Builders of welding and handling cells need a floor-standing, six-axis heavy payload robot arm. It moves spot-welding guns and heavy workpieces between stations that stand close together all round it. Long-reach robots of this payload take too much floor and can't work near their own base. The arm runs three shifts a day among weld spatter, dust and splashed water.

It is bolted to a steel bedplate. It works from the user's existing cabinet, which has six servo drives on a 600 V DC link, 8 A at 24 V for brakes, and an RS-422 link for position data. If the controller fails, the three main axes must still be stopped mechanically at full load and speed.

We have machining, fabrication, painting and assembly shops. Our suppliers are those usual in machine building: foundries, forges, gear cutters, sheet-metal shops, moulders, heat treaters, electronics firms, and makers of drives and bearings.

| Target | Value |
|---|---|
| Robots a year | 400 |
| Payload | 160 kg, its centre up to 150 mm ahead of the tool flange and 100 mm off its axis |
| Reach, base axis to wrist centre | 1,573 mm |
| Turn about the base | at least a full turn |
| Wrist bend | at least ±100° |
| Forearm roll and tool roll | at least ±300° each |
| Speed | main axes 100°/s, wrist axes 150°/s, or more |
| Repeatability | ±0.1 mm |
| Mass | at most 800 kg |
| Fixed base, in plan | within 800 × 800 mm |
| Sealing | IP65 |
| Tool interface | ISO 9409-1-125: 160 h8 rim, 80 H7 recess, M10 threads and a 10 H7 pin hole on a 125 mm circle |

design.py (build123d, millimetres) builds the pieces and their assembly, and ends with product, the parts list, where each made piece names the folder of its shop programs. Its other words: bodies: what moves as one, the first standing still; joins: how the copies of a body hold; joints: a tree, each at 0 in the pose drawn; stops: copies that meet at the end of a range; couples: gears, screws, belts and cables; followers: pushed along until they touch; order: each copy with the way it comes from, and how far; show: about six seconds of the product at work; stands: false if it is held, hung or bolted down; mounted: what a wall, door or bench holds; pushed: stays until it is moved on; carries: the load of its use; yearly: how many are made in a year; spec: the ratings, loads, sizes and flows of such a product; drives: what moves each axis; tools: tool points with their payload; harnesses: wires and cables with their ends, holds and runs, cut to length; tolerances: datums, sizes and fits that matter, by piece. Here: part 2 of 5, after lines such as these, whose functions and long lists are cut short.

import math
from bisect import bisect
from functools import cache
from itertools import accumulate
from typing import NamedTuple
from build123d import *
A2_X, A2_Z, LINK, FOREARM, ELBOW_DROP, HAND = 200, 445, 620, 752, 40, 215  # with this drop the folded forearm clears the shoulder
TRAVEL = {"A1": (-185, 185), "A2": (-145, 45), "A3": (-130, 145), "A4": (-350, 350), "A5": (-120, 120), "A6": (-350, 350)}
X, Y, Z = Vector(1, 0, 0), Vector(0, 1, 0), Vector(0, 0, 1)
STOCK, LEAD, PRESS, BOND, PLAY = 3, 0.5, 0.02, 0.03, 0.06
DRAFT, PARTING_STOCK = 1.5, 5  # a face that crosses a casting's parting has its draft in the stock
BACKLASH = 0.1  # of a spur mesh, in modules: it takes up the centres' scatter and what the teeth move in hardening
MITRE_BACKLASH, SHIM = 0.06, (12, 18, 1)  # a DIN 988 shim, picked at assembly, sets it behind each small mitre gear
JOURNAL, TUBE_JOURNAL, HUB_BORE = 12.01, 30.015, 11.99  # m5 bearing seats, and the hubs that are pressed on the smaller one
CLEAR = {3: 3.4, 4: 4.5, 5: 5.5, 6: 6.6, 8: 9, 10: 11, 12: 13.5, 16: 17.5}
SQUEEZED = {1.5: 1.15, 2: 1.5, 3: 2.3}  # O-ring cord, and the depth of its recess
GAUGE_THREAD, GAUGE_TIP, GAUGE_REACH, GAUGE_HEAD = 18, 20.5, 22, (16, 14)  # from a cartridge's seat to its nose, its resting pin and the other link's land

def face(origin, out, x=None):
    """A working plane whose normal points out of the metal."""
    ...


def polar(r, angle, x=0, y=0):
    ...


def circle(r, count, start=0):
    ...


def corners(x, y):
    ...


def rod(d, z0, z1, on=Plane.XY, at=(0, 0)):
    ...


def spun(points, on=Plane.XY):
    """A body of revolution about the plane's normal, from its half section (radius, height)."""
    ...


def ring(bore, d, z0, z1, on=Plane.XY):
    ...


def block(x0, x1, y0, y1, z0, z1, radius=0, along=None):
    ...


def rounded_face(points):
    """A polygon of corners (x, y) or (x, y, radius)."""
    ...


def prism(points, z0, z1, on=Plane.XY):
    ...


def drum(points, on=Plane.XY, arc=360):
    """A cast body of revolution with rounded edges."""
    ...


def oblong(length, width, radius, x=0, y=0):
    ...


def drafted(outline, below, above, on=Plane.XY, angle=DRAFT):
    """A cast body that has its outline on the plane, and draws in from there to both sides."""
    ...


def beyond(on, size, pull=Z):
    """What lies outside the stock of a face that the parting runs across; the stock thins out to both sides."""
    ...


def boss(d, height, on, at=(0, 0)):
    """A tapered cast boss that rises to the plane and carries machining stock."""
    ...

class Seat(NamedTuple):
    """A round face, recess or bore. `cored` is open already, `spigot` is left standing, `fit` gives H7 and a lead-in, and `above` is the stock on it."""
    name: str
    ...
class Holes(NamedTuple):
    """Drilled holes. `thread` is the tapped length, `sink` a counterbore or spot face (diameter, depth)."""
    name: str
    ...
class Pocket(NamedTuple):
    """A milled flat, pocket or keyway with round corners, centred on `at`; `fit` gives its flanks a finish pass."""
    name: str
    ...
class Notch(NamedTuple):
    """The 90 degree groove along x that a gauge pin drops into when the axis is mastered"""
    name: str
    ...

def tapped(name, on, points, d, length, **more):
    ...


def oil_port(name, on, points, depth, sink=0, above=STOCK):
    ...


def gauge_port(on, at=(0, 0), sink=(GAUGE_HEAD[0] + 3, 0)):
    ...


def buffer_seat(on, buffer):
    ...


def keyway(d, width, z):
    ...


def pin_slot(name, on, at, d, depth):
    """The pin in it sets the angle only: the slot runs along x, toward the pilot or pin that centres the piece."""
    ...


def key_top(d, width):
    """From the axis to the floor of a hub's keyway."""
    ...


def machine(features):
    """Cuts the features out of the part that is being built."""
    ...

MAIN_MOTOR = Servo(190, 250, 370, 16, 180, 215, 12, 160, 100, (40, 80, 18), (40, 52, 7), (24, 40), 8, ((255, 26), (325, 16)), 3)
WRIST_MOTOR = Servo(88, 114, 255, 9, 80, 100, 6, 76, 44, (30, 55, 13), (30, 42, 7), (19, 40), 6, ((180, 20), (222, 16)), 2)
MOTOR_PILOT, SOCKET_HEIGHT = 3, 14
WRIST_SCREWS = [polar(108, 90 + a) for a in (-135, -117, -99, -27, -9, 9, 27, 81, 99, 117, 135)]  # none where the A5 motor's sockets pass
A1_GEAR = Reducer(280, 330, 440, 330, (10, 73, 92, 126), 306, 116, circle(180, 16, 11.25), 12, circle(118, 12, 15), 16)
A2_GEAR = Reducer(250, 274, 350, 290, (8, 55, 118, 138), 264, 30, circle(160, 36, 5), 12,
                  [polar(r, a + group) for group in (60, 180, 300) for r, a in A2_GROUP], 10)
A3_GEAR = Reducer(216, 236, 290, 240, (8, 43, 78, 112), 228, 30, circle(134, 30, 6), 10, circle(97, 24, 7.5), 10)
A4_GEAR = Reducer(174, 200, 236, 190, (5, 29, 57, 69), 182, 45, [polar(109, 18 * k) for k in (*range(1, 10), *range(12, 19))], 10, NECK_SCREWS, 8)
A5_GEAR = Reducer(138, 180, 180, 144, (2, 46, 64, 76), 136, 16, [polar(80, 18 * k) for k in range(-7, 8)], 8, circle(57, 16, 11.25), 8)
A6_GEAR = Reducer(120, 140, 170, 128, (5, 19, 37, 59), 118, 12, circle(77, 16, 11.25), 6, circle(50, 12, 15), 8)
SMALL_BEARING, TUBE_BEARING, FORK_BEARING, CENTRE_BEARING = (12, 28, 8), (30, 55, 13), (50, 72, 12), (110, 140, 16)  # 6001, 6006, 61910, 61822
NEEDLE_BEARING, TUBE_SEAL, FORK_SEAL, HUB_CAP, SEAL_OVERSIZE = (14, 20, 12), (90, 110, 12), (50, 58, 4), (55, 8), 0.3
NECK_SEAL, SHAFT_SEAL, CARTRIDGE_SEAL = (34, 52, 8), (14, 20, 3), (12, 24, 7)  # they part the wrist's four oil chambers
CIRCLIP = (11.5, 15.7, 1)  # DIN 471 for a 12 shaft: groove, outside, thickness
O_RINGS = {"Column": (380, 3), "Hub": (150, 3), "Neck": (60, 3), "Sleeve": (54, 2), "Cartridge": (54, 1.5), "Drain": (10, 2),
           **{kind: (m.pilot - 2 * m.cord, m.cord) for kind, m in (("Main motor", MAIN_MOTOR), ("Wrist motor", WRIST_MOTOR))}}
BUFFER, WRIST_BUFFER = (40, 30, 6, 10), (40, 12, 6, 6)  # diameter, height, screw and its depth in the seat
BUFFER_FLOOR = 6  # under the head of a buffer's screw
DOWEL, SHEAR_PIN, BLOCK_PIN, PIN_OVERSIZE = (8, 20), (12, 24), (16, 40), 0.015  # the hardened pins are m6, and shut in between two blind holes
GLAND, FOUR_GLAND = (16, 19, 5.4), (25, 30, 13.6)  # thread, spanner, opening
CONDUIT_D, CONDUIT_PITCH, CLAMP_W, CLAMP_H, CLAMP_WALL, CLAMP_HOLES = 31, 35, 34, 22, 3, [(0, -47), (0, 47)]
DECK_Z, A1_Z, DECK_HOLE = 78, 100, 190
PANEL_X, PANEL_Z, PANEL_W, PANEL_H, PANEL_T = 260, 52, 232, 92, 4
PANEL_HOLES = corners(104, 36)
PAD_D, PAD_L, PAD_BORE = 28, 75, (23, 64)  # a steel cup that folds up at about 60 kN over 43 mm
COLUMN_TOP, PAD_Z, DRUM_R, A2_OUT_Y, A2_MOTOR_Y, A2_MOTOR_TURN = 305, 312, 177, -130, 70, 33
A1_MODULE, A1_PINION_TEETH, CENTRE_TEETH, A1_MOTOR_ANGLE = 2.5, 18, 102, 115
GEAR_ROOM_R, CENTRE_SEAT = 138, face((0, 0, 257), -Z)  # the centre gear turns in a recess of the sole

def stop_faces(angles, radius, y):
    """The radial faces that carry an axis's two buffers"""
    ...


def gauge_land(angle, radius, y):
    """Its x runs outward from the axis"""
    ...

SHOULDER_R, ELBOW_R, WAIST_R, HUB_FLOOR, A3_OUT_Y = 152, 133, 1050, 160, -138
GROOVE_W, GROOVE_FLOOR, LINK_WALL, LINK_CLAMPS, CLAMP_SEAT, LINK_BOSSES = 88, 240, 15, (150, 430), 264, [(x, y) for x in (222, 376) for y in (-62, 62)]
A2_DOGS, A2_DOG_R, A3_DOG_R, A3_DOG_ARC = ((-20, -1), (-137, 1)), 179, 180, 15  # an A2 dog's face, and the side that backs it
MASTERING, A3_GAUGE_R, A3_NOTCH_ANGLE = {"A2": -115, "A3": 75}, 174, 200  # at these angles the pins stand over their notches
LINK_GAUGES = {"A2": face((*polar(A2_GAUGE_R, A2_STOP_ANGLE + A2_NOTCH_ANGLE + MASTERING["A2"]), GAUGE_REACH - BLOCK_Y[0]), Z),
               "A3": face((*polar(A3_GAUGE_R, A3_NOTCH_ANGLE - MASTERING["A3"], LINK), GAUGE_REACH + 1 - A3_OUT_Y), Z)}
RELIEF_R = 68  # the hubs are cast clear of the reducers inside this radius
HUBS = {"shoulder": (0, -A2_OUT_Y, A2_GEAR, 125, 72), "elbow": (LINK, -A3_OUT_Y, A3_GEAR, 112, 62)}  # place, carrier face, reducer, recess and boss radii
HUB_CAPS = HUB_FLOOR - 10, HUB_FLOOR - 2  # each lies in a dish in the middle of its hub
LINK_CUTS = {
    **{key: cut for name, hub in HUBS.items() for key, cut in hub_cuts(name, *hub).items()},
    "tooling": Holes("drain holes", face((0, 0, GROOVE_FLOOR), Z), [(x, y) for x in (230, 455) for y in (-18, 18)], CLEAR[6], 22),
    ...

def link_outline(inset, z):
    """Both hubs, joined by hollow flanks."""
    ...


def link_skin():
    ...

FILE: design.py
@cache
def link_arm_casting():
    with BuildPart() as link:
        add(link_skin())
        room = Solid.make_loft([link_outline(LINK_WALL, 100), link_outline(LINK_WALL + 9, GROOVE_FLOOR - LINK_WALL)])
        room -= [rod(2 * SHOULDER_R - 14, 80, 240), rod(2 * ELBOW_R - 12, 80, 240, at=(LINK, 0))]
        for x0, x1 in ((124, 258), (272, 378), (392, 510)):  # pockets between the ribs of the inner side
            add(room & prism([(x0, 90), (x1, 90), (x1 - 4, 224, 10), (x0 + 4, 224, 10)], -150, 150, Plane.XZ), mode=Mode.SUBTRACT)
        add(prism([(-GROOVE_W / 2, 290), (4 - GROOVE_W / 2, GROOVE_FLOOR, 14), (GROOVE_W / 2 - 4, GROOVE_FLOOR, 14), (GROOVE_W / 2, 290)], 60, 560, Plane.YZ), mode=Mode.SUBTRACT)
        add([drum([(140, 80), (254, 80), (233, 134), (140, 134)]), drum([(120, 80), (206, 80), (190, 143), (120, 143)], face((LINK, 0, 0), Z))], mode=Mode.SUBTRACT)  # room for the stops
        for (x, seat, gear, recess, centre), rim, cap in zip(HUBS.values(), (SHOULDER_R - 5, ELBOW_R - 4), HUB_CAPS):
            hub, skirt = face((x, 0, 0), Z), seat - gear.steps[1] + gear.case_screw + 4
            add(rod(2 * rim, skirt, HUB_FLOOR, hub))
            pilot = gear.output / 2 - STOCK
            add(drum([(0, 80), (gear.nose / 2 + 3, 80), (gear.nose / 2 + 2, seat - 6), (pilot, seat - 6), (pilot, seat - STOCK),
                      (RELIEF_R, seat - STOCK), (RELIEF_R - 3, seat + 4), (0, seat + 4)], hub), mode=Mode.SUBTRACT)
            floor, top = HUB_FLOOR + 2, HUB_FLOOR + 6
            dish = [(HUB_CAP[0] / 2 - 5, 80), (HUB_CAP[0] / 2 - STOCK, cap + 2), (36, cap + 2), (37, cap), (49, cap, 3), (52, top)]
            add(drum([(0, 80), *dish, (centre, top), (centre + 2, floor), (recess, floor, 2), (recess + 3, 300), (0, 300)], hub), mode=Mode.SUBTRACT)
        for angle, side in A2_DOGS:
            add(prism([(143, 0), (A2_DOG_R, 0, 2), (*polar(A2_DOG_R, 9 * side), 12), polar(143, 24 * side), polar(143, 12 * side)], 92, 140, face((0, 0, 0), Z, Vector(*polar(1, angle)))))
        elbow, slope = face((LINK, 0, 0), Z), math.tan(math.radians(A3_DOG_ARC / 2))
        add(prism([(124, -124 * slope), (A3_DOG_R, -A3_DOG_R * slope, 7), (A3_DOG_R, A3_DOG_R * slope, 7), (124, 124 * slope)], 110, 146, elbow))
        add(drafted([(124, -36), (A3_DOG_R - 2, -20, 14), (A3_DOG_R - 2, 20, 14), (124, 36)], 0, 18, elbow.offset(142), 5))
        for on in LINK_GAUGES.values():  # ears on the rear flank
            add([drafted([(-22, -40), (22, -40), (10, 12, 9), (-10, 12, 9)], 0, GAUGE_THREAD - 3, on.offset(2 - GAUGE_THREAD)), boss(17, 2, on)])
        add([boss(26, 16, LINK_CUTS["bosses"].on, p) for p in LINK_BOSSES])
        add([boss(18, 22, LINK_CUTS["clamps"].on, p) for p in LINK_CUTS["clamps"].points] + [boss(16, 22, LINK_CUTS["earth"].on, LINK_CUTS["earth"].points[0])])
    return link.part


def make_link_arm():
    with BuildPart() as link:
        add(link_arm_casting())
        machine(LINK_CUTS)
    return link.part


# ---------------------------------------------------------------- arm housing
ARM_END, ARM_WALL, BULKHEAD, ROOF_X, ROOF_BOSS_Z, TROUGH_Z, ELBOW_DRUM_R, A3_MOTOR_Y = 414, 16, 30, 300, 102, -25, 147, 10
ROOT_X, TROUGH_W = ARM_END - WRIST_MOTOR.length - 5, 196  # the room for the wrist's motors
ROOT_POCKETS, ROOT_DECK = [(-44, -4), (16, 60)], 37  # behind it the root is solid but for two cored pockets
TIE_Y, TIE_Z, TIE_T, ROOT_FILLET = (-26, 6), (34, 52), 22, 8  # a tie over the motors joins the drum to the roof and takes the pull of the forearm's bending
A3_CASE_Y = A3_OUT_Y + A3_GEAR.steps[2]
ARM_ROWS = [(-10, -48, 2, -126, -10, 3), (52, -57, 62, -153, 26, 3), (114, -83, 100, -175, 54, 3), (175, -106, 118, -184, 72, 2.9),
            (234, -122, 128, -188, 78, 2.5), (292, -129, 130, -185, 79, 2.2), (354, -127, 127, -176, 80, 2.05), (ARM_END + STOCK, -122, 122, -122 - ELBOW_DROP, 122 - ELBOW_DROP, 2)]
WRIST_MODULE, TRAIN_TEETH, WRIST_TEETH = 1.5, 34, {"A4": (24, 60), "A5": (24, 46), "A6": (29, 41)}  # the A5 pinion passes clear of the A6 wheel
WRIST_MOTORS = {axis: polar(WRIST_MODULE * sum(WRIST_TEETH[axis]) / 2, angle) for axis, angle in (("A4", -90), ("A5", 30), ("A6", 150))}
SOCKET_SIDES = {"A4": Y, "A5": Y, "A6": Z}
PLUG_WINDOW, PLUG_WINDOW_AT = (88, 44), (ARM_END - 200, WRIST_MOTORS["A4"][1] - ELBOW_DROP)  # for the A4 motor's plugs
A3_CASE, A3_MOTOR, ARM_FRONT = face((0, A3_CASE_Y, 0), -Y), face((0, A3_MOTOR_Y, 0), Y), face((ARM_END, 0, -ELBOW_DROP), X)
ARM_SIDE, ARM_BOSSES, BRACKET_HOLES = face((0, -134, 0), -Y), [(364, -26), (368, -120)], [(228, -44), (290, -44)]
A3_STOP_R, A3_STOP_GAP, A3_LAND = 166, 19.5, gauge_land(A3_NOTCH_ANGLE, A3_GAUGE_R, A3_OUT_Y - 1)
A3_STOP_ANGLES = TRAVEL["A3"][1] + A3_STOP_GAP, TRAVEL["A3"][0] - A3_STOP_GAP
A3_STOPS = stop_faces(A3_STOP_ANGLES, A3_STOP_R, A3_LAND.origin.Y + BUFFER[0] / 2)
ARM_CUTS = {
    "face": Seat("A3 reducer face", A3_CASE, A3_GEAR.flange + 6, cored=A3_GEAR.pilot - 10),
    "pilot": Seat("A3 reducer pilot", A3_CASE, A3_GEAR.pilot, 36, A3_GEAR.pilot - 26, fit=True),
    "case": tapped("A3 case screws", A3_CASE, A3_GEAR.case_holes, 10, 23),
    "bosses": tapped("dress pack bosses", ARM_SIDE, ARM_BOSSES, 8, 10, sink=(26, 0), above=STOCK),
    "bracket": tapped("conduit bracket screws", ARM_SIDE, BRACKET_HOLES, 10, 17, sink=(32, 0), above=STOCK),
    "lug": tapped("dress pack lug", face((0, -84, 0), -Y), [(116, -134)], 8, 14, sink=(24, 0), above=STOCK),
    "clip": tapped("cable clip boss", face((0, -125, 0), -Y), [(338, -4)], 6, 8, sink=(20, 0), above=STOCK),
    "land": Seat("A3 gauge land", A3_LAND, 30),
    "notch": Notch("A3 notch", A3_LAND, 9),
    "motor face": Pocket("A3 motor face", A3_MOTOR, MAIN_MOTOR.side + 6, MAIN_MOTOR.side + 6, radius=26),
    "motor pilot": Seat("A3 motor pilot", A3_MOTOR, MAIN_MOTOR.pilot, MAIN_MOTOR.recess, 40, fit=True),
    "motor": Holes("A3 motor screws", A3_MOTOR, MAIN_MOTOR.holes, 12, 27, 22),
    "drain": oil_port("A3 oil drain", face((-138, -14, 0), -X), [(0, 0)], 54, above=8),
    "filler": oil_port("A3 oil filler", face((0, -14, 138), Z), [(0, 0)], 54, above=8),
    **{f"buffer {k}": buffer_seat(stop, BUFFER) for k, stop in enumerate(A3_STOPS)},
    "front": Seat("wrist face", ARM_FRONT, 254),
    "wrist": tapped("wrist screws", ARM_FRONT, WRIST_SCREWS, 8, 22),
    "dowels": Holes("wrist dowels", ARM_FRONT, [(-80, -38), (80, -38)], DOWEL[0], 14, ream=True),
}


def section(x, y0, y1, z0, z1, n):
    """The outline across the forearm at x: an ellipse at n = 2."""
    def point(t):
        u, v = (math.copysign(abs(w) ** (2 / n), w) for w in (math.sin(t), math.cos(t)))
        return Vector(x, (y0 + y1 + u * (y1 - y0)) / 2, (z0 + z1 + v * (z1 - z0)) / 2)
    fine = [point(k * math.pi / 400) for k in range(801)]
    run = [0, *accumulate((b - a).length for a, b in zip(fine, fine[1:]))]
    spots = [(bisect(run, s) - 1, s) for s in (run[-1] * k / 24 for k in range(24))]
    points = [fine[i] + (fine[i + 1] - fine[i]) * ((s - run[i]) / (run[i + 1] - run[i])) for i, s in spots]
    return Wire([Edge.make_spline(points, periodic=True, parameters=list(range(25)))])


@cache
def arm_body(wall=0):
    return Solid.make_loft([section(x, y0 + wall, y1 - wall, z0 + wall, z1 - wall, n) for x, y0, y1, z0, z1, n in ARM_ROWS])


@cache
def arm_housing_casting():
    with BuildPart() as arm:
        add(arm_body())
        add([boss(20, 46, ARM_SIDE, p) for p in ARM_BOSSES] + [boss(d, height, ARM_CUTS[key].on, ARM_CUTS[key].points[0]) for key, d, height in (("lug", 20, 22), ("clip", 16, 16))])
        add(drum([(0, 60), (27, 60), (25, ROOF_BOSS_Z - 2, 4), (0, ROOF_BOSS_Z)], face((ROOF_X + 28, 0, 0), Z)))  # roof boss
        add(drafted([(341, -18, 4), (346, 2, 4), (322, 30, 8), (330, 44, 3), (ROOF_X + 1, 50, 4)], 0, 48, face((0, -70, 0), -Y)))  # ear above the clip boss
        saddle = rod(2 * ELBOW_DRUM_R + 16, -150, 150, Plane.XZ)  # ties the shell to the drum
        room = block(ROOT_X, ARM_END - BULKHEAD, -TROUGH_W / 2, TROUGH_W / 2, -220, 80) + [block(40, ROOT_X + 20, y0, y1, -220, TROUGH_Z - ROOT_DECK, 10, Axis.X) - saddle for y0, y1 in ROOT_POCKETS]
        add(arm_body(ARM_WALL) & room, mode=Mode.SUBTRACT)
        add(prism([(-40, TROUGH_Z), (ROOF_X, TROUGH_Z, 45), (ROOF_X, 120), (-40, 120)], -150, 150, Plane.XZ), mode=Mode.SUBTRACT)
        add(prism(oblong(*PLUG_WINDOW, 20, *PLUG_WINDOW_AT), -150, -40, Plane.XZ), mode=Mode.SUBTRACT)
        add([boss(26, 30, ARM_SIDE, p) for p in BRACKET_HOLES])
        half = WRIST_MOTOR.side / 2 + 3
        for axis, (y, z) in WRIST_MOTORS.items():  # the wrist's motors and their sockets pass through the bulkhead
            way = Plane((0, y, z - ELBOW_DROP), SOCKET_SIDES[axis], X).location
            add(block(-half, half, -half, half, ROOT_X + 1, ARM_END + 9, 16, Axis.Z).moved(way), mode=Mode.SUBTRACT)
            add(block(0, half + SOCKET_HEIGHT, -13, 13, ROOT_X + 24, ARM_END + 9, 5, Axis.Z).moved(way), mode=Mode.SUBTRACT)
        add(rod(90, -BULKHEAD - 1, 9, ARM_FRONT), mode=Mode.SUBTRACT)
        elbow, top, relief = face((0, 0, 0), Y), A3_MOTOR_Y + STOCK, MAIN_MOTOR.diagonal / 2 + 11
        add(rod(A3_GEAR.flange + 9, -150, A3_CASE_Y - STOCK, elbow), mode=Mode.SUBTRACT)
        add(drum([(0, top), (relief, top, ROOT_FILLET), (relief, 150), (0, 150)], elbow), mode=Mode.SUBTRACT)
        add(drum([(0, A3_CASE_Y - STOCK), (ELBOW_DRUM_R, A3_CASE_Y - STOCK), (ELBOW_DRUM_R, -26, 10), (134, top, 5), (0, top)], elbow))
        add(prism([(120, TROUGH_Z - 10), (ROOT_X, TROUGH_Z - 10), (ROOT_X, -10, 20), (144, 20), (120, 20)], 0, -A3_CASE_Y - 2, Plane.XZ))  # web from drum to root
        (near, far), (low, high), root, tip, flare = TIE_Y, TIE_Z, ELBOW_DRUM_R - 4, ROOF_X + 60, ROOT_FILLET + 2
        side = [(110, 4), (root - 10, 4), (root, low, 24), (ROOF_X + 2, high), (tip, high + 14), (ROOF_X + 2, high + TIE_T), (root, low + TIE_T, 40), (96, 90)]
        plan = [(0, near), (ROOF_X, near, ROOT_FILLET), (ROOF_X, near - flare), (tip + 2, near), (tip + 2, far), (ROOF_X, far + flare), (ROOF_X, far, ROOT_FILLET), (0, far)]
        add(drafted(side, 40, 40, Plane.XZ) & prism(plan, 0, 100))  # the tie
        inner, outer, (first, last) = A3_STOP_R - 15, A3_STOP_R + 19, A3_STOP_ANGLES
        rib = [(inner, A3_OUT_Y, 3), (outer, A3_OUT_Y, 3), (outer, -50, 16), (inner, -36)]
        foot = [(140, -59), (inner, -59), (inner, -90, 3), (outer - 6, -90, 3), (outer - 6, -34, 8), (136, -2), (132, -2)]  # it backs both ends of the rib
        passage = block(-outer, -120, -27, top, -14, 14, 8, Axis.X)  # through the foot to the oil drain
        for outline, extra in ((rib, 1), (foot, 10)):  # one rib carries both buffers
            add(drum(outline, face((0, 0, 0), Y, X.rotate(Axis.Y, -last - extra)), 360 + last - first + 2 * extra) - passage)
        add(boss(14, 3, A3_LAND))
        bore = A3_GEAR.pilot / 2 - STOCK
        add(drum([(0, -80), (bore, -80), (bore, -23), (96, -23), (92, -8, 5), (34, -8), (34, 30), (0, 30)], elbow), mode=Mode.SUBTRACT)
    return arm.part


def make_arm_housing():
    with BuildPart() as arm:
        add(arm_housing_casting())
        machine(ARM_CUTS)
    return arm.part


# ---------------------------------------------------------------- A4 housing, about the wrist centre
A4_OUT_X, A4_REAR_X, A4_FLOOR_X, A4_HOUSING_R = -171, ARM_END - FOREARM, -306, (122, 119)
A4_OUT = face((A4_OUT_X, 0, 0), -X, -Y)
A4_FRONT, A4_FLOOR, A4_REAR = face((A4_OUT_X - A4_GEAR.steps[2], 0, 0), X), face((A4_FLOOR_X, 0, 0), X), face((A4_REAR_X, 0, 0), -X, -Y)
MOTOR_FACES = {axis: face((A4_REAR_X, *p), -X, SOCKET_SIDES[axis]) for axis, p in WRIST_MOTORS.items()}
RETAINER_HOLES = [polar(21.5, 30), polar(21.5, 150), polar(31.5, -90)]  # each head lies inside a motor's O-ring
A4_CUTS = {
    "front": Seat("reducer face", A4_FRONT, 250, cored=A4_GEAR.pilot - 14),
    "pilot": Seat("reducer pilot", A4_FRONT, A4_GEAR.pilot, 13, A4_GEAR.pilot - 14, fit=True),
    "floor": Seat("bearing boss", A4_FLOOR, 100),
    "bearing": Seat("A6 shaft bearing", A4_FLOOR, SMALL_BEARING[1], SMALL_BEARING[2], fit=True),
    "relief": Seat("bearing relief", A4_FLOOR, 23, SMALL_BEARING[2] + 4, above=0),
    "retainer": Holes("retainer screws", A4_REAR, [(-y, z) for y, z in RETAINER_HOLES], CLEAR[4], A4_FLOOR_X - A4_REAR_X + 1, sink=(8, 11)),
    "through": Holes("wrist screws", A4_FRONT, WRIST_SCREWS, CLEAR[8], A4_FRONT.origin.X - A4_REAR_X + 1, sink=(14, 50)),
    "case": tapped("case screws", A4_FRONT, A4_GEAR.case_holes, 10, 20),
    "level": oil_port("oil level plug", face((-290, 117.5, 0), Y), [(0, 0)], 34),
    "filler": oil_port("oil filler", face((-304, 0, 118), Z), [(0, 0)], 34),
    "drain": oil_port("oil drain", face((-304, 0, -118), -Z), [(0, 0)], 34),
    "rear": Seat("arm face", A4_REAR, 254),
    "dowel": Holes("dowel", A4_REAR, ARM_CUTS["dowels"].points[:1], DOWEL[0], 11, ream=True),
    "dowel slot": pin_slot("slot for the second dowel", A4_REAR, ARM_CUTS["dowels"].points[1], DOWEL[0], 10),
    **{f"{axis} pilot": Seat(f"{axis} motor pilot", on, WRIST_MOTOR.pilot, WRIST_MOTOR.recess, fit=True) for axis, on in MOTOR_FACES.items()},
    **{f"{axis} pinion": Seat(f"{axis} pinion passage", on, 50, A4_FLOOR_X - A4_REAR_X + 1, above=0) for axis, on in MOTOR_FACES.items()},
    **{axis: tapped(f"{axis} motor screws", on, WRIST_MOTOR.holes, 6, 13) for axis, on in MOTOR_FACES.items()},
}


@cache
def a4_housing_casting():
    rear, floor, front, room = A4_REAR_X - STOCK, A4_REAR_X + 19, A4_FRONT.origin.X + STOCK, A4_GEAR.pilot / 2 - STOCK
    with BuildPart() as housing:
        add(drum([(0, rear), (A4_HOUSING_R[0], rear), (A4_HOUSING_R[1], front), (room, front), (room - 3, floor, 5),
                  (44, floor, 3), (39, A4_FLOOR_X + STOCK), (0, A4_FLOOR_X + STOCK)], Plane.YZ))
    return housing.part


def make_a4_housing():
    with BuildPart() as housing:
        add(a4_housing_casting())
        machine(A4_CUTS)
    return housing.part


# ---------------------------------------------------------------- wrist body
NECK_R, NECK_FLANGE_R, NECK_FLANGE_T, HEAD_R, HEAD_Y, CUP_Y, A5_OUT_Y = 51, 94, 13, 60, -56, 18, 120
NECK_FLANGE_X = A4_OUT_X + NECK_FLANGE_T + STOCK
TUBE_BEARINGS_X, SLEEVE_D = (-58, -71), 58
SLEEVE_END = TUBE_BEARINGS_X[1] - TUBE_BEARING[2]
A5_OUT, A5_CASE, HEAD_FACE = face((0, A5_OUT_Y, 0), -Y), face((0, A5_OUT_Y - A5_GEAR.steps[2], 0), Y), face((0, HEAD_Y, 0), -Y)
A4_GAUGE, A4_GAUGE_HOLES, A4_NOTCH_X = face((-165, NECK_FLANGE_R - 2, 0), Y), [(0, -5), (0, 5)], -182  # its bracket stands out of the hand's way
A5_STOPS = [face((-116, 0, 46 * side), Z * side) for side in (1, -1)]
BODY_CUTS = {
    "rim": Seat("flange rim", A4_OUT.offset(3), 2 * NECK_FLANGE_R + 8, cored=44, above=PARTING_STOCK),
    "pilot": Seat("A4 output pilot", A4_OUT.offset(3), A4_GEAR.output, 3, 44, fit=True),
    "seal": Seat("O-ring recess", A4_OUT, O_RINGS["Neck"][0] + 6, SQUEEZED[3], 48, above=0),
    "sleeve": Seat("sleeve bore", A4_OUT.offset(-SQUEEZED[3]), SLEEVE_D, SLEEVE_END - A4_OUT_X + 1 - SQUEEZED[3], 48, above=0, fit=True),
    "bearings": Seat("tube bearings", A4_OUT.offset(A4_OUT_X - SLEEVE_END - 1), TUBE_BEARING[1], 2 * TUBE_BEARING[2] - 1, 48, above=0, fit=True, lead=False),
    "heads": Seat("screw face", A4_OUT.offset(-NECK_FLANGE_T), 2 * NECK_FLANGE_R + 2, 6, spigot=134, above=-LEAD),
    "flange": Holes("A4 output screws", A4_OUT, A4_GEAR.output_holes, CLEAR[8], NECK_FLANGE_T + 1),
    "cup": Seat("A5 reducer face", A5_CASE, A5_GEAR.flange + 8, cored=96, above=PARTING_STOCK),
    "A5 pilot": Seat("A5 reducer pilot", A5_CASE, A5_GEAR.pilot, 13, 96, fit=True),
    "head": Seat("bearing face", HEAD_FACE, 2 * HEAD_R + 8, cored=46, above=PARTING_STOCK),
    "fork": Seat("fork bearing", HEAD_FACE, FORK_BEARING[1] - PRESS, FORK_BEARING[2], 46, fit=True),
    "fork relief": Seat("bearing relief", HEAD_FACE.offset(-FORK_BEARING[2]), 66, 1, 46, above=0),
    "fork seal": Seat("fork seal", HEAD_FACE.offset(-FORK_BEARING[2] - 1), FORK_SEAL[1], FORK_SEAL[2], 46, above=0, fit=True),
    "fork passage": Seat("cartridge passage", HEAD_FACE.offset(-FORK_BEARING[2] - 1 - FORK_SEAL[2]), FORK_SEAL[0] + 3, 3, 46, above=0),
    "case": Holes("A5 case screws", face((0, CUP_Y + 2, 0), -Y), A5_GEAR.case_holes, CLEAR[8], 38, sink=(15, 0), above=PARTING_STOCK),
    **{f"buffer {k}": buffer_seat(stop, WRIST_BUFFER) for k, stop in enumerate(A5_STOPS)},
    "gauge pad": Pocket("gauge bracket face", A4_GAUGE, 40, 40),
    "gauge": tapped("gauge bracket screws", A4_GAUGE, A4_GAUGE_HOLES, 5, 12),
    "clip": tapped("cable clip hole", face((-134, -NECK_R - 2, 0), -Y), [(0, 0)], 6, 10, sink=(12, 0), above=STOCK),
    **{f"oil {k}": oil_port("A5 oil port", face((0, -12, side * (HEAD_R - 2)), Z * side), [(0, 0)], 18) for k, side in enumerate((1, -1))},
}


@cache
def wrist_body_casting():
    rear, near, far, across = A4_OUT_X - 3 - PARTING_STOCK, HEAD_Y - PARTING_STOCK, A5_CASE.origin.Y + PARTING_STOCK, face((0, 0, 0), Y)
    with BuildPart() as wrist:
        add(drum([(0, rear - 1), (NECK_FLANGE_R, rear - 1), (NECK_FLANGE_R, NECK_FLANGE_X, 5), (NECK_R, NECK_FLANGE_X + 4, 12), (NECK_R + 1, -20), (0, -20)], Plane.YZ))
        add(drum([(0, near - 1), (HEAD_R - 1, near - 1), (HEAD_R + 1, CUP_Y - 3, 6), (A5_GEAR.flange / 2 - 1, CUP_Y, 2), (A5_GEAR.flange / 2, far + 1), (0, far + 1)], across))
        add([beyond(BODY_CUTS["rim"].on, 2 * NECK_FLANGE_R), beyond(HEAD_FACE, 2 * HEAD_R), beyond(A5_CASE, A5_GEAR.flange)], mode=Mode.SUBTRACT)
        add(block(NECK_FLANGE_X - 2, -50, -NECK_R - 4, -40, -4, 4, 3, Axis.X))  # rib along the neck
        pilot, floor = A5_GEAR.pilot / 2 - STOCK, A5_CASE.origin.Y - 10
        room = drum([(0, -70), (24, -70), (24, -37), (51, -37, 4), (52, floor), (pilot, floor), (pilot, 70), (0, 70)], across)
        add(room - [boss(20, 6, face((0, -12, 51 * side), -Z * side)) for side in (-1, 1)], mode=Mode.SUBTRACT)  # with a boss behind each oil port
        add(rod(49, -190, -30, Plane.YZ), mode=Mode.SUBTRACT)
    return wrist.part


def make_wrist_body():
    with BuildPart() as wrist:
        add(wrist_body_casting())
        machine(BODY_CUTS)
    return wrist.part


A4_BRACKET_H = A4_GEAR.nose / 2 + GAUGE_REACH - A4_GAUGE.origin.Y
A4_BRACKET_BLANK = (-24, 7, -12, 12, 0, A4_BRACKET_H)
A4_BRACKET_CUTS = {
    "screws": Holes("screws", face((0, 0, A4_BRACKET_H), Z), A4_GAUGE_HOLES, CLEAR[5], A4_BRACKET_H + 0.5),
    "gauge": tapped("gauge cartridge", face((0, 0, A4_BRACKET_H), Z), [(A4_NOTCH_X - A4_GAUGE.origin.X, 0)], 8, GAUGE_REACH),
    "step": Pocket("step over the reducer", face((-20, 0, 0), -Z, Y), 40, 20, A4_BRACKET_H - GAUGE_THREAD, 6.5, above=0),
}


def make_a4_gauge_bracket():
    with BuildPart() as bracket:
        add(block(*A4_BRACKET_BLANK))
        machine(A4_BRACKET_CUTS)
    return bracket.part


# ---------------------------------------------------------------- swing housing and its covers
IDLER_X = WRIST_MODULE * TRAIN_TEETH
FRONT_SHAFT_X, A6_OUT_X, A6_HOUSING_R, FAR_CHEEK_R, FAR_CHEEK_Y = 2 * IDLER_X, 195, 85, 92, A5_OUT_Y + 25
NEAR_CHEEK_Y, POCKET_Y, COVER_Y, COVER_T, GASKET_T, GASKET_GAP = -58, -70, -100, 17, 1, 0.85
CHEEK_OUTLINE = [(-68, 76, 66), (-68, -76, 66), (150, -50, 36), (150, 50, 36)]
FAR_OUTLINE = [(-FAR_CHEEK_R, 104, 90), (-FAR_CHEEK_R, -104, 90), (165, -72), (165, 72)]
COVER_HOLES = [(x, side * z) for x, z in ((-47, 33), (4, 56), (67, 48), (133, 33)) for side in (-1, 1)]
CARTRIDGE_D, CARTRIDGE_HOLES, A5_COVER_D, A5_COVER_PILOT = 54, circle(33, 4, 45), 134, 60
IDLER_FOOT, IDLER_END, IDLER_SEAT, COVER_DOWELS = 14, 10, 8, [(34, -49), (34, 49)]
A5_GAUGE_R, A6_GAUGE, A6_GAUGE_HOLES = 82.5, face((A6_OUT_X + 2.5, 86, 0), Y), [(-47, 0), (-60, 0)]
A6_OUT, A6_CASE = face((A6_OUT_X, 0, 0), -X, -Y), face((A6_OUT_X - A6_GEAR.steps[2], 0, 0), X)
COVER_FACE, POCKET_FLOOR, FAR_FACE = face((0, COVER_Y, 0), -Y), face((0, POCKET_Y, 0), -Y), face((0, FAR_CHEEK_Y, 0), Y)

SWING_CUTS = {
    "cover face": Pocket("cover face", COVER_FACE, 226, 146, at=(41, 0), above=PARTING_STOCK),
    "pocket": Pocket("gear pocket", COVER_FACE, FRONT_SHAFT_X + 78, 78, POCKET_Y - COVER_Y, 39, (IDLER_X, 0), 0),
    "rear cartridge": Seat("cartridge bore", POCKET_FLOOR, CARTRIDGE_D, 13, above=0, fit=True, lead=False),
    "front cartridge": Seat("cartridge bore", face((FRONT_SHAFT_X, POCKET_Y, 0), -Y), CARTRIDGE_D, 39, above=0, fit=True, lead=False),
    **{f"seal {x}": Seat("O-ring recess", face((x, POCKET_Y, 0), -Y), CARTRIDGE_D + 4, SQUEEZED[1.5], CARTRIDGE_D, above=0) for x in (0, FRONT_SHAFT_X)},
    "mitre room": Seat("mitre gear room", face((FRONT_SHAFT_X, POCKET_Y + 39, 0), -Y), 44, 24, above=0),
    "cartridges": Holes("cartridge screws", POCKET_FLOOR, [(x + u, v) for x in (0, FRONT_SHAFT_X) for u, v in CARTRIDGE_HOLES], 5, 10, 8.3),  # blind, to keep the oil in
    "idler": Seat("idler pin", face((IDLER_X, POCKET_Y, 0), -Y), IDLER_FOOT, IDLER_SEAT, above=0, fit=True, lead=False),
    "dowels": Holes("cover dowels", COVER_FACE, COVER_DOWELS, DOWEL[0], 14, ream=True),
    "cover": tapped("cover screws", COVER_FACE, COVER_HOLES, 6, 13),
    "far face": Seat("A5 cover face", FAR_FACE, A5_COVER_D + 10, above=PARTING_STOCK),
    "far bore": Seat("A5 cover pilot", FAR_FACE, A5_COVER_PILOT, FAR_CHEEK_Y - A5_OUT_Y + 4, fit=True),
    "output": Holes("A5 output screws", FAR_FACE, A5_GEAR.output_holes, CLEAR[8], FAR_CHEEK_Y - A5_OUT_Y + 4),
    "A5 gauge": gauge_port(FAR_FACE, (A5_GAUGE_R, 0), (GAUGE_HEAD[0] + 5, FAR_CHEEK_Y - A5_OUT_Y + A5_GEAR.steps[0] - GAUGE_REACH)),
    "upper fork": Pocket("inner face of the far cheek", face((0, A5_OUT_Y - 12, 0), Z), 170, 24, 1, above=75),
    "lower fork": Pocket("inner face of the far cheek", face((0, A5_OUT_Y - 12, 0), -Z), 170, 24, 1, above=75),
    "front": Seat("A6 reducer face", A6_CASE, A6_GEAR.flange + 4, cored=A6_GEAR.pilot - 10, above=PARTING_STOCK),
    "pilot": Seat("A6 reducer pilot", A6_CASE, A6_GEAR.pilot, 23, fit=True),
    "input room": Seat("mitre gear room", A6_CASE.offset(-23), 46, 36, above=0),
    "case": tapped("A6 case screws", A6_CASE, A6_GEAR.case_holes, 6, 14),
    "gauge pad": Pocket("gauge bracket face", A6_GAUGE, 50, 28, radius=8.5, at=(-47, 0), above=56),
    "A6 gauge": tapped("gauge bracket screws", A6_GAUGE, A6_GAUGE_HOLES, 5, 12),
    **{f"oil {k}": oil_port("A6 oil port", face((126, 34, side * 72), Z * side), [(0, 0)], 44, above=12) for k, side in enumerate((1, -1))},
}


@cache
def swing_housing_casting():
    front, across, wall = A6_CASE.origin.X + PARTING_STOCK + 1, face((0, 0, 0), Y), A5_GEAR.flange / 2 + 3
    with BuildPart() as swing:
        add(prism(FAR_OUTLINE, -FAR_CHEEK_Y - 5, -20, Plane.XZ))  # the far cheek runs on at its full width into the housing of A6
        add(drafted([(-110, 62), (wall, 62), (170, 30), (170, FAR_CHEEK_Y), (-110, FAR_CHEEK_Y)], 100, 100), mode=Mode.INTERSECT)
        add(spun([(0, -110), (175, -110), (175, 98), (A6_HOUSING_R - 12, 158), (0, 158)], face((0, 0, 0), X, -Y)), mode=Mode.INTERSECT)
        fillet([edge for edge in swing.edges() if edge.center().Y > 70 and abs(edge.center().Z) > 1 and edge.length > 20 and not edge.is_interior], 10)
        add(drum([(0, 71), (14, 72), (A6_HOUSING_R, 118, 16), (A6_HOUSING_R, front), (0, front)], Plane.YZ))
        add(rod(66, -62, -4, across, (FRONT_SHAFT_X, 0)))
        add(spun([(0, NEAR_CHEEK_Y), (HEAD_R + 5, NEAR_CHEEK_Y), (HEAD_R + 6, 6), (wall, 6), (wall, 50), (0, 50)], across), mode=Mode.SUBTRACT)
        add(prism([(-120, 52), (wall, 52), (wall, A5_OUT_Y + 1, 5), (-120, A5_OUT_Y + 1)], -100, 100), mode=Mode.SUBTRACT)
        add(prism(CHEEK_OUTLINE, -NEAR_CHEEK_Y, PARTING_STOCK + 1 - COVER_Y, Plane.XZ))
        add(drum([(0, A5_OUT_Y - 2), (69, A5_OUT_Y - 2), (74, A5_OUT_Y + 5), (68, FAR_CHEEK_Y + PARTING_STOCK + 1), (0, FAR_CHEEK_Y + PARTING_STOCK + 1)], across))
        add([beyond(A6_CASE, 2 * A6_HOUSING_R), beyond(FAR_FACE, A5_COVER_D + 10), beyond(COVER_FACE.shift_origin((41, COVER_Y, 0)), 220)], mode=Mode.SUBTRACT)
        add(block(-36, FRONT_SHAFT_X + 36, -120, POCKET_Y - STOCK, -36, 36, 35, Axis.Y), mode=Mode.SUBTRACT)
        add(drum([(0, -55), (20, -55), (20, -20), (A6_GEAR.pilot / 2 - STOCK, -20, 3), (A6_GEAR.pilot / 2 - STOCK, 9), (0, 9)], A6_CASE), mode=Mode.SUBTRACT)
        add(block(116, 150, 8, 48, -36, 36, 8), mode=Mode.SUBTRACT)  # oil space of A6
        add(rod(36, -80, -10, across, (FRONT_SHAFT_X, 0)), mode=Mode.SUBTRACT)
    return swing.part


def make_swing_housing():
    with BuildPart() as swing:
        add(swing_housing_casting())
        machine(SWING_CUTS)
    return swing.part


COVER_TOP, COVER_JOINT = face((0, 0, COVER_T), Z), face((0, 0, 0), -Z)
COVER_CUTS = {
    "joint": Pocket("joint face", COVER_JOINT, 230, 150, at=(41, 0)),
    "screws": Holes("cover screws", COVER_TOP, COVER_HOLES, CLEAR[6], COVER_T + 0.5, sink=(14, 9)),
    "oil": oil_port("wrist oil port", COVER_TOP.offset(-2), [(-50, 0)], 19),
    "idler": Holes("idler pin", COVER_JOINT, [(IDLER_X, 0)], IDLER_END, 9, ream=True),
    "dowels": Holes("dowels", COVER_JOINT, COVER_DOWELS, DOWEL[0], 9, ream=True),
    "boss": tapped("dress pack boss", COVER_TOP.offset(4), [(-14, 0)], 8, 9, sink=(28, 0), above=STOCK),
}


@cache
def gear_cover_casting():
    with BuildPart() as cover:
        with BuildSketch(Plane.XY.offset(-STOCK)):
            add(rounded_face(CHEEK_OUTLINE))
        extrude(amount=COVER_T + STOCK, taper=3)
        fillet(cover.faces().sort_by(Axis.Z)[-1].edges(), 13)
        add([boss(16, 9, COVER_TOP.offset(-1 - STOCK), p) for p in COVER_HOLES] + [boss(26, 9, COVER_TOP.offset(0.5 - STOCK), COVER_CUTS["oil"].points[0])])
        add(boss(22, 6, COVER_CUTS["boss"].on, COVER_CUTS["boss"].points[0]))
        with BuildSketch(Plane.XY.offset(-STOCK)), Locations((38, 0)):
            SlotOverall(194, 52)  # oil way
        extrude(amount=STOCK + 4, taper=20, mode=Mode.SUBTRACT)
        add(boss(21, 6, COVER_JOINT, (IDLER_X, 0)))  # carries the idler pin's outer end
    return cover.part


def make_gear_cover():
    with BuildPart() as cover:
        add(gear_cover_casting())
        machine(COVER_CUTS)
    return cover.part


# ---------------------------------------------------------------- resolver box
BOX_L, BOX_W, BOX_H, BOX_WALL, SHELF_T, LID_T = 124, 170, 238, 6, 6, 3
BOX = Location((-250, 25, PAD_Z + SHELF_T))
LID_HOLES, BOX_FEET = corners(BOX_L / 2 - 9, BOX_W / 2 - 9), corners(38, 58)
BOARD_SIZE, BOARD_T, BOARD_R, BOARD_HOLES, SPACER = (120, 130), 1.6, 2, corners(54, 59), 12
BOX_BACK, BOX_FRONT = face((-BOX_L / 2, 0, 155), -X, -Y), face((BOX_L / 2, 0, 0), X)
BOX_TOP, BOX_FAR = face((0, 0, BOX_H), Z), face((0, BOX_W / 2, 0), Y, -X)
BOX_CLAMP = face((4, -BOX_W / 2 - 4, 150), -Y, X.rotate(Axis.Y, -75))
BOX_CUTS = {
    "rim": Pocket("lid face", BOX_TOP, BOX_L + 20, BOX_W + 20, above=PARTING_STOCK),
    "lid": tapped("lid screws", BOX_TOP, LID_HOLES, 5, 14),
    "sole": Pocket("sole", face((0, 0, 0), -Z), BOX_L + 20, BOX_W + 20, above=PARTING_STOCK),
    "feet": tapped("shelf screws", face((0, 0, 0), -Z), [p for p in BOX_FEET if p[0] < 0] + [(-8, 0)], 6, 12),
    "board": Holes("board spacers", BOX_BACK.offset(-1), BOARD_HOLES, CLEAR[3], BOX_WALL + 1, sink=(8, 0), above=2),
    "upper gland": Holes("cable gland", BOX_FRONT.offset(-1), [(-25, 195)], FOUR_GLAND[0], 12, 9, 1.5, (36, 0), 2),
    "lower glands": Holes("cable glands", BOX_FRONT.offset(-1), [(-45, 130), (-20, 155)], GLAND[0], 12, 9, 1.5, (25, 0), 2),
    "far gland": Holes("cable gland", BOX_FAR.offset(-1), [(-26, 150)], GLAND[0], 12, 9, 1.5, (25, 0), 2),
    "probe": Holes("probe socket", BOX_FAR.offset(-1), [(-26, 96)], 20, 12, 9, 1, (36, 0), 2),
    "clamp": tapped("conduit clamp", BOX_CLAMP, CLAMP_HOLES, 6, 14, sink=(22, 0), above=STOCK),
}


@cache
def resolver_box_casting():
    x, y = BOX_L / 2, BOX_W / 2
    with BuildPart() as box:
        add(prism([(x - 0.5, -y, 9), (x + 1, 0), (x - 0.5, y, 9), (0.5 - x, y, 9), (-x - 1, 0), (0.5 - x, -y, 9)], -PARTING_STOCK - 1, BOX_H + PARTING_STOCK + 1))
        add([beyond(BOX_CUTS[key].on, BOX_W, Y) for key in ("rim", "sole")], mode=Mode.SUBTRACT)
        with BuildSketch(Plane.XY.offset(BOX_WALL + 2)):
            Rectangle(BOX_L - 2 * BOX_WALL, BOX_W - 2 * BOX_WALL)
            with Locations(*[(u * 1.05, v * 1.04) for u, v in LID_HOLES]):
                Circle(11, mode=Mode.SUBTRACT)
        extrude(amount=BOX_H, mode=Mode.SUBTRACT)
        add([boss(16, 19, BOX_CLAMP, p) for p in CLAMP_HOLES])
        add([boss(16, 12, Plane.XY.offset(17), p) for p in BOX_CUTS["feet"].points])
    return box.part


def make_resolver_box():
    with BuildPart() as box:
        add(resolver_box_casting())
        machine(BOX_CUTS)
    return box.part


# ---------------------------------------------------------------- turned pieces and gears
class Teeth(NamedTuple):
    module: float
    count: int
    z0: float
    z1: float

    @property
    def tip(self):
        return self.module * (self.count + 2)


class Turned(NamedTuple):
    """From `start`, each step (diameter, end) runs along z. `seats` are the diameters that fit, `hub_key` a broached keyway (bore, width), `groove` is (diameter, from, to)."""
    start: float
    outside: list
    inside: list = []
    cuts: dict = {}
    teeth: Teeth = None
    hub_key: tuple = ()
    seats: tuple = ()
    groove: tuple = ()

    @property
    def end(self):
        return self.outside[-1][1]

    def contour(self, way):
        """The outer (1) or inner (-1) contour as (radius, z), with a lead-in on each edge that stands proud."""
        steps, points, z0 = self.outside if way > 0 else self.inside, [], self.start
        for k, (d, z1) in enumerate(steps):
            before, after = (way * (d - steps[n][0]) / 2 if 0 <= n < len(steps) else d for n in (k - 1, k + 1))
            points += [(d / 2 - way * LEAD, z0), (d / 2, z0 + LEAD)] if before > 1.5 else [(d / 2, z0)]
            points += [(d / 2, z1 - LEAD), (d / 2 - way * LEAD, z1)] if after > 1.5 else [(d / 2, z1)]
            z0 = z1
        return points or [(0, self.start), (0, self.end)]


def flank(module, count, backlash, depth=2.25):
    """One side of a 20 degree involute tooth gap, as (radius, degrees from the gap's middle). Each gear of a pair gives half of the backlash."""
    pitch = module * count / 2
    base, root = pitch * math.cos(math.radians(20)), pitch - 1.25 * module
    def involute(r):
        return math.tan(angle := math.acos(min(base / r, 1))) - angle
    radii = [root + depth * module * k / 7 for k in range(8)]
    return [(r, math.degrees(math.pi / 2 / count + backlash / 4 / pitch + involute(r) - involute(pitch))) for r in radii]


def tooth_gap(left, right):
    return Wire([Edge.make_spline(left), Edge.make_line(left[-1], right[-1]), Edge.make_spline(right[::-1]), Edge.make_line(right[0], left[0])])


def cut_teeth(teeth):
    """Gives the rim of the part that is being built its spur teeth, chamfered to slide into mesh; one tooth points along x."""
    gap, pitch, edges = flank(teeth.module, teeth.count, BACKLASH * teeth.module), 360 / teeth.count, []
    flanks = [[Vector(*polar(r, (k + 0.5) * pitch + way * a), teeth.z0) for r, a in gap[::way]] for k in range(teeth.count) for way in (-1, 1)]
    for this, following in zip(flanks, flanks[1:] + flanks[:1]):
        edges += [Edge.make_spline(this), Edge.make_line(this[-1], following[0])]
    rim = gap[0][0] - 1
    add(ring(2 * rim, teeth.tip + 2, teeth.z0, teeth.z1), mode=Mode.SUBTRACT)
    add(Solid.extrude(Face(Wire(edges), [Wire.make_circle(rim - 1, Plane.XY.offset(teeth.z0))]), Z * (teeth.z1 - teeth.z0)))
    tip = teeth.tip / 2
    add([spun([(tip - 2 * LEAD, z - way * LEAD), (tip + LEAD, z - way * LEAD), (tip + LEAD, z + 2 * way * LEAD)]) for z, way in ((teeth.z0, 1), (teeth.z1, -1))], mode=Mode.SUBTRACT)


def cut_hub_key(bore, width, z0, z1):
    add(block(0, key_top(bore, width), -width / 2, width / 2, z0, z1), mode=Mode.SUBTRACT)


def turned(sizes):
    with BuildPart() as piece:
        with BuildSketch(Plane.XZ):
            Polygon(*sizes.contour(1), *sizes.contour(-1)[::-1], align=None)
        revolve(axis=Axis.Z)
        if sizes.groove:
            add(ring(sizes.groove[0], 2 * sizes.groove[0], *sizes.groove[1:]), mode=Mode.SUBTRACT)
        if sizes.teeth:
            cut_teeth(sizes.teeth)
        if sizes.hub_key:
            cut_hub_key(*sizes.hub_key, sizes.start, sizes.end)
        if sizes.cuts:
            machine(sizes.cuts)
    return piece.part


def pinion_shaft(motor, shaft, teeth):
    """A pinion cut on its shaft, whose keyed shank is bonded into the motor."""
    d, length = motor.shank
    return Turned(teeth.z0, [(teeth.tip, teeth.z1), (shaft, 0), (d - BOND, length - 1)], cuts={"key": keyway(d, motor.key, length / 2)}, teeth=teeth, seats=(d - BOND,))


def input_gear(gear, gap):
    d, length = MAIN_MOTOR.shank
    return Turned(-gap - 12, [(gear.input, 0), (d - BOND, length - 1)], cuts={"key": keyway(d, MAIN_MOTOR.key, length / 2)})


# Shafts and gears lie inside the housings
SMALL_MITRE, LARGE_MITRE = (1.5, 24, 7, 12, 4, 13.5, 31, 26), (2, 34, 11, 30, 5, 27, 42, 46)  # module, teeth, face, bore, key, front, back, hub
MITRE_KEY_AT, MITRE_SHOULDER = 22.5, SMALL_MITRE[6] + SHIM[2]
TUBE_MITRE, TUBE_START = (*LARGE_MITRE[:6], 50, 44), MITRE_SHOULDER + 1  # a longer hub, as the small gear's hub turns in the front of its bore
A6_GEAR_AT, A5_GEAR_AT, A4_GEAR_AT, GEAR_W, TRAIN_AT, CARTRIDGE_END = 284, 265, 246, 16, (83, 97), 77  # from the wrist centre
A4_TEETH_AT, A5_TEETH_AT, A6_TEETH_AT = (Teeth(WRIST_MODULE, count, at, at + GEAR_W) for (_, count), at in zip(WRIST_TEETH.values(), (A4_GEAR_AT, A5_GEAR_AT, A6_GEAR_AT)))
TRAIN = Teeth(WRIST_MODULE, TRAIN_TEETH, *TRAIN_AT)
CENTRE = Teeth(A1_MODULE, CENTRE_TEETH, 235, 255)
A1_PINION = pinion_shaft(MAIN_MOTOR, 32, Teeth(A1_MODULE, A1_PINION_TEETH, CENTRE.z0 - 2 - PAD_Z, CENTRE.z1 + 2 - PAD_Z))
A4_PINION, A5_PINION, A6_PINION = (pinion_shaft(WRIST_MOTOR, 28, Teeth(WRIST_MODULE, count, t.z0 - 1 + A4_REAR_X, t.z1 + 1 + A4_REAR_X))
                                   for (count, _), t in zip(WRIST_TEETH.values(), (A4_TEETH_AT, A5_TEETH_AT, A6_TEETH_AT)))
A4_WHEEL = Turned(A4_GEAR_AT, [(A4_TEETH_AT.tip, A4_TEETH_AT.z1)], [(45, A4_TEETH_AT.z1)], teeth=A4_TEETH_AT, hub_key=(45, 5), seats=(45,))
A5_WHEEL = Turned(A5_GEAR_AT, [(A5_TEETH_AT.tip, A5_TEETH_AT.z1)], [(TUBE_JOURNAL - PRESS, A5_TEETH_AT.z1)], teeth=A5_TEETH_AT, hub_key=(30, 5), seats=(TUBE_JOURNAL - PRESS,))
A6_WHEEL = Turned(A6_GEAR_AT, [(A6_TEETH_AT.tip, A6_TEETH_AT.z1), (20, -A4_FLOOR_X)], [(HUB_BORE, -A4_FLOOR_X)], teeth=A6_TEETH_AT, hub_key=(12, 4), seats=(HUB_BORE,))
TRAIN_GEAR = Turned(CARTRIDGE_END, [(20, TRAIN.z0), (TRAIN.tip, TRAIN.z1)], [(HUB_BORE, TRAIN.z1)], teeth=TRAIN, hub_key=(12, 4), seats=(HUB_BORE,))
IDLER_BORE, NEEDLE_BORE = SMALL_BEARING[1] - PRESS / 2, NEEDLE_BEARING[1] - PRESS  # N7, for outer rings that turn
IDLER_BEARINGS, IDLER_TEETH = (82, 92), Teeth(WRIST_MODULE, TRAIN_TEETH, 82, -COVER_Y)  # the gear's rib is captive between its two bearings
IDLER_GEAR = Turned(IDLER_TEETH.z0, [(IDLER_TEETH.tip, IDLER_TEETH.z1)], [(IDLER_BORE, IDLER_BEARINGS[0] + SMALL_BEARING[2]), (24, IDLER_BEARINGS[1]), (IDLER_BORE, IDLER_TEETH.z1)],
                    teeth=IDLER_TEETH, seats=(IDLER_BORE,))
IDLER_PIN = Turned(LEAD - POCKET_Y - IDLER_SEAT, [(IDLER_FOOT + 2 * PRESS, -POCKET_Y), (17, IDLER_BEARINGS[0]), (JOURNAL, -COVER_Y), (IDLER_END - PRESS, 8 - COVER_Y)],
                   seats=(IDLER_FOOT + 2 * PRESS, JOURNAL, IDLER_END - PRESS))
CROSS_SHAFT = Turned(SMALL_MITRE[5] - 1, [(JOURNAL, TRAIN.z1)], cuts={"mitre": keyway(12, 4, MITRE_KEY_AT), "gear": keyway(12, 4, 87)}, seats=(JOURNAL,))
RACEWAY, CIRCLIP_AT = NEEDLE_BEARING[0] - 0.005, SMALL_BEARING[2] - A4_FLOOR_X  # h5, for the needles
A6_SHAFT = Turned(CROSS_SHAFT.start, [(JOURNAL, MITRE_SHOULDER), (RACEWAY, A6_GEAR_AT), (JOURNAL, CIRCLIP_AT + 3)], seats=(JOURNAL, RACEWAY),
                  cuts={"mitre": keyway(12, 4, MITRE_KEY_AT), "gear": keyway(12, 4, A6_GEAR_AT + 11)}, groove=(CIRCLIP[0], CIRCLIP_AT, CIRCLIP_AT + CIRCLIP[2] + 0.1))
SHAFT_SEAL_AT, CARTRIDGE_SEAL_AT = A5_TEETH_AT.z1 - NEEDLE_BEARING[2], CARTRIDGE_END - SMALL_BEARING[2] - 1
A5_TUBE = Turned(TUBE_START, [(TUBE_JOURNAL, -SLEEVE_END), (NECK_SEAL[0], A5_GEAR_AT), (TUBE_JOURNAL, A5_TEETH_AT.z1)],
                 [(NEEDLE_BORE, TUBE_START + NEEDLE_BEARING[2]), (16, SHAFT_SEAL_AT - SHAFT_SEAL[2]), (NEEDLE_BORE, A5_TEETH_AT.z1)],
                 {"mitre": keyway(30, 5, 42), "gear": keyway(30, 5, A5_GEAR_AT + 8)}, seats=(TUBE_JOURNAL, NECK_SEAL[0], NEEDLE_BORE))
CARTRIDGE = Turned(MITRE_SHOULDER, [(FORK_BEARING[0] - PRESS, -HEAD_Y), (CARTRIDGE_D - PLAY, -POCKET_Y), (76, CARTRIDGE_END)],
                   [(SMALL_BEARING[1], MITRE_SHOULDER + SMALL_BEARING[2]), (22, CARTRIDGE_SEAL_AT - CARTRIDGE_SEAL[2]), (CARTRIDGE_SEAL[1], CARTRIDGE_SEAL_AT + 1), (SMALL_BEARING[1], CARTRIDGE_END)],
                   {"screws": Holes("screws", face((0, 0, CARTRIDGE_END), Z), CARTRIDGE_HOLES, CLEAR[5], 8)})
MITRE_SPACER = Turned(TUBE_MITRE[6], [(38, -TUBE_BEARINGS_X[0])], [(30.2, -TUBE_BEARINGS_X[0])])  # faced at assembly to set the large pair's backlash
NECK_SLEEVE = Turned(-SLEEVE_END, [(SLEEVE_D - PLAY, -A4_OUT_X)], [(50, -A4_OUT_X - NECK_SEAL[2] - LEAD), (NECK_SEAL[1], -A4_OUT_X)], groove=(SLEEVE_D - 2 * SQUEEZED[2], 154, 156.8))
A5_COVER = Turned(A5_OUT_Y - FAR_CHEEK_Y - 5, [(A5_COVER_PILOT - PLAY, 0), (A5_COVER_D, 6)],  # centres the cheek on the carrier and spreads the screws' load on its aluminium
                  cuts={"screws": Holes("screws", face((0, 0, 6), Z), A5_GEAR.output_holes, CLEAR[8], 7)})
GUARD_HOLES, GUARD_FLANGE = circle(66, 4, 45), 146
GUARD_TUBE = Turned(-6, [(GUARD_FLANGE, 0), (A1_GEAR.input, 8), (TUBE_SEAL[0], PAD_Z + 6 - A1_Z)], [(80, PAD_Z + 6 - A1_Z)],
                    {"screws": Holes("screws", face((0, 0, -6), -Z), GUARD_HOLES, CLEAR[6], 7)})
STOP_PAD = Turned(0, [(PAD_D, PAD_L)], cuts={"bore": Holes("bore", face((0, 0, PAD_L), Z), [(0, 0)], *PAD_BORE), "screw": tapped("screw", face((0, 0, 0), -Z), [(0, 0)], 6, 11)})
CRUSH_BUFFER = Turned(0, [BUFFER[:2]], cuts={  # it takes up a crash by yielding, and is then renewed
    "screw": Holes("screw", face((0, 0, BUFFER[1]), Z), [(0, 0)], CLEAR[BUFFER[2]], BUFFER[1] + 0.5, sink=(11, BUFFER[1] - BUFFER_FLOOR))})
CENTRE_JOURNALS = A1_Z + A1_GEAR.steps[3] - 19, CENTRE_SEAT.origin.Z  # the gear stands between a bearing in the reducer's carrier and one in the column
CENTRE_GEAR = Turned(CENTRE_JOURNALS[0], [(CENTRE_BEARING[0] - PRESS, CENTRE_JOURNALS[0] + CENTRE_BEARING[2]), (A1_GEAR.input - 1, CENTRE.z0), (CENTRE.tip, CENTRE.z1),
                                          (118, CENTRE_JOURNALS[1]), (CENTRE_BEARING[0] + PRESS, CENTRE_JOURNALS[1] + 15)], [(TUBE_SEAL[0] + 6, CENTRE_JOURNALS[1] + 15)], teeth=CENTRE)
A2_INPUT, A3_INPUT = input_gear(A2_GEAR, A2_MOTOR_Y - A2_OUT_Y - A2_GEAR.steps[3]), input_gear(A3_GEAR, A3_MOTOR_Y - A3_OUT_Y - A3_GEAR.steps[3])
A4_INPUT = Turned(20 - A4_OUT_X, [(A4_GEAR.input, 202.2), (A4_GEAR.input + 3, 226.8), (A4_GEAR.input, A4_GEAR_AT - 4), (52, A4_GEAR_AT), (45 + PRESS, A4_TEETH_AT.z1)], [(36, A4_TEETH_AT.z1)], {"key": keyway(45, 5, A4_GEAR_AT + 8)})
A5_INPUT = Turned(LARGE_MITRE[5], [(30 + PRESS, LARGE_MITRE[6]), (36, 43.5), (A5_GEAR.input, 54.2), (A5_GEAR.input + 3, 91.8), (A5_GEAR.input, 102)], cuts={"key": keyway(30, 5, 35)})
A6_INPUT = Turned(SMALL_MITRE[5], [(12 + PRESS, MITRE_SHOULDER), (17, 34), (A6_GEAR.input, 42.2), (A6_GEAR.input + 3, 66.8), (A6_GEAR.input, 75)], cuts={"key": keyway(12, 4, MITRE_KEY_AT)})

# ISO 9409-1-125: 160 h8 rim, 80 H7 recess, M10 and a 10 H7 pin hole on the 125 circle
FLANGE_T = HAND - A6_OUT_X
FLANGE_FACE = face((0, 0, FLANGE_T), Z)
TOOL_FLANGE = Turned(-3, [(140, 8), (160, FLANGE_T)], [(A6_GEAR.output, 0), (60, FLANGE_T - 8), (80, FLANGE_T)], {
    "screws": Holes("output screws", FLANGE_FACE, A6_GEAR.output_holes, CLEAR[8], FLANGE_T + 1, sink=(14, 9)),
    "tool": Holes("tool screws", FLANGE_FACE, circle(62.5, 12, 90)[1:], 10, 16.5, 13),
    "pin": Holes("tool pin", FLANGE_FACE, [(0, 62.5)], 10, 11, ream=True),
    "notch": Notch("A6 notch", face((70, 0, 0), X, Z), 8)})


def make_a1_pinion():
    return turned(A1_PINION)


def make_a4_pinion():
    return turned(A4_PINION)


def make_a5_pinion():
    return turned(A5_PINION)


def make_a6_pinion():
    return turned(A6_PINION)


def make_a4_wheel():
    return turned(A4_WHEEL)


def make_a5_wheel():
    return turned(A5_WHEEL)


def make_a6_wheel():
    return turned(A6_WHEEL)


def make_train_gear():
    return turned(TRAIN_GEAR)


def make_idler_gear():
    return turned(IDLER_GEAR)


def make_idler_pin():
    return turned(IDLER_PIN)


def make_cross_shaft():
    return turned(CROSS_SHAFT)


def make_a6_shaft():
    return turned(A6_SHAFT)


def make_a5_tube():
    return turned(A5_TUBE)


def make_bearing_cartridge():
    return turned(CARTRIDGE)


def make_mitre_spacer():
    return turned(MITRE_SPACER)


def make_neck_sleeve():
    return turned(NECK_SLEEVE)


def make_a5_cover():
    return turned(A5_COVER)


def make_guard_tube():
    return turned(GUARD_TUBE)


def make_stop_pad():
    return turned(STOP_PAD)


def make_buffer():
    return turned(CRUSH_BUFFER)


def make_tool_flange():
    return turned(TOOL_FLANGE)


# ---------------------------------------------------------------- sheet pieces, clamps and board
class Plate(NamedTuple):
    """An outline with holes (diameter, places), tapped holes and windows. With `leg`, the outline ends at x = 0, where the sheet turns up."""
    thickness: float
    outline: list
    holes: list = []
    taps: list = []
    windows: list = []
    leg: "Plate" = None

    @property
    def radius(self):
        return 1.5 * self.thickness

    @property
    def leg_plane(self):
        """The leg's outer face; its x runs on from the bend."""
        outer = self.radius + self.thickness
        return Plane((outer, 0, outer), Z, -X)


def plate(sizes):
    with BuildPart() as sheet:
        for flat, on in [(sizes, Plane.XY)] + [(sizes.leg, sizes.leg_plane)] * bool(sizes.leg):
            with BuildSketch(on):
                add(rounded_face(flat.outline))
                for d, places in flat.holes + flat.taps:
                    with Locations(*places):
                        Circle(d / 2, mode=Mode.SUBTRACT)
                for window in flat.windows:
                    add(rounded_face(window), mode=Mode.SUBTRACT)
            extrude(amount=sizes.thickness, dir=on.z_dir)
        if sizes.leg:
            edge = sheet.faces().filter_by(Plane.YZ).filter_by_position(Axis.X, -0.01, 0.01)
            revolve(edge, Axis((0, 0, sizes.radius + sizes.thickness), -Y), 90)
    return sheet.part


MOTOR_SOCKET_AT, DATA_SOCKET_AT, EARTH_AT, SOCKET_HOLES = (-20, -2), (70, -16), (70, 11), corners(65, 16)  # size 24 B housing
MOTOR_SHELL, DATA_SHELL = 62, 40  # behind the panel each socket is closed by a shell with a gland
DATA_MOUTH, DATA_THREAD = 22, (23, 10)  # the height of an M23 socket, and its M23x1 coupling thread
CONNECTOR_PANEL = Plate(PANEL_T, oblong(PANEL_W, PANEL_H, 8), [(CLEAR[6], PANEL_HOLES), (20.5, [DATA_SOCKET_AT]), (CLEAR[8], [EARTH_AT])],
                        [(4, [(x + MOTOR_SOCKET_AT[0], y + MOTOR_SOCKET_AT[1]) for x, y in SOCKET_HOLES])], [oblong(108, 35, 3, *MOTOR_SOCKET_AT)])
BLANK_PANEL = Plate(PANEL_T, oblong(PANEL_W, PANEL_H, 8), [(CLEAR[6], PANEL_HOLES)])
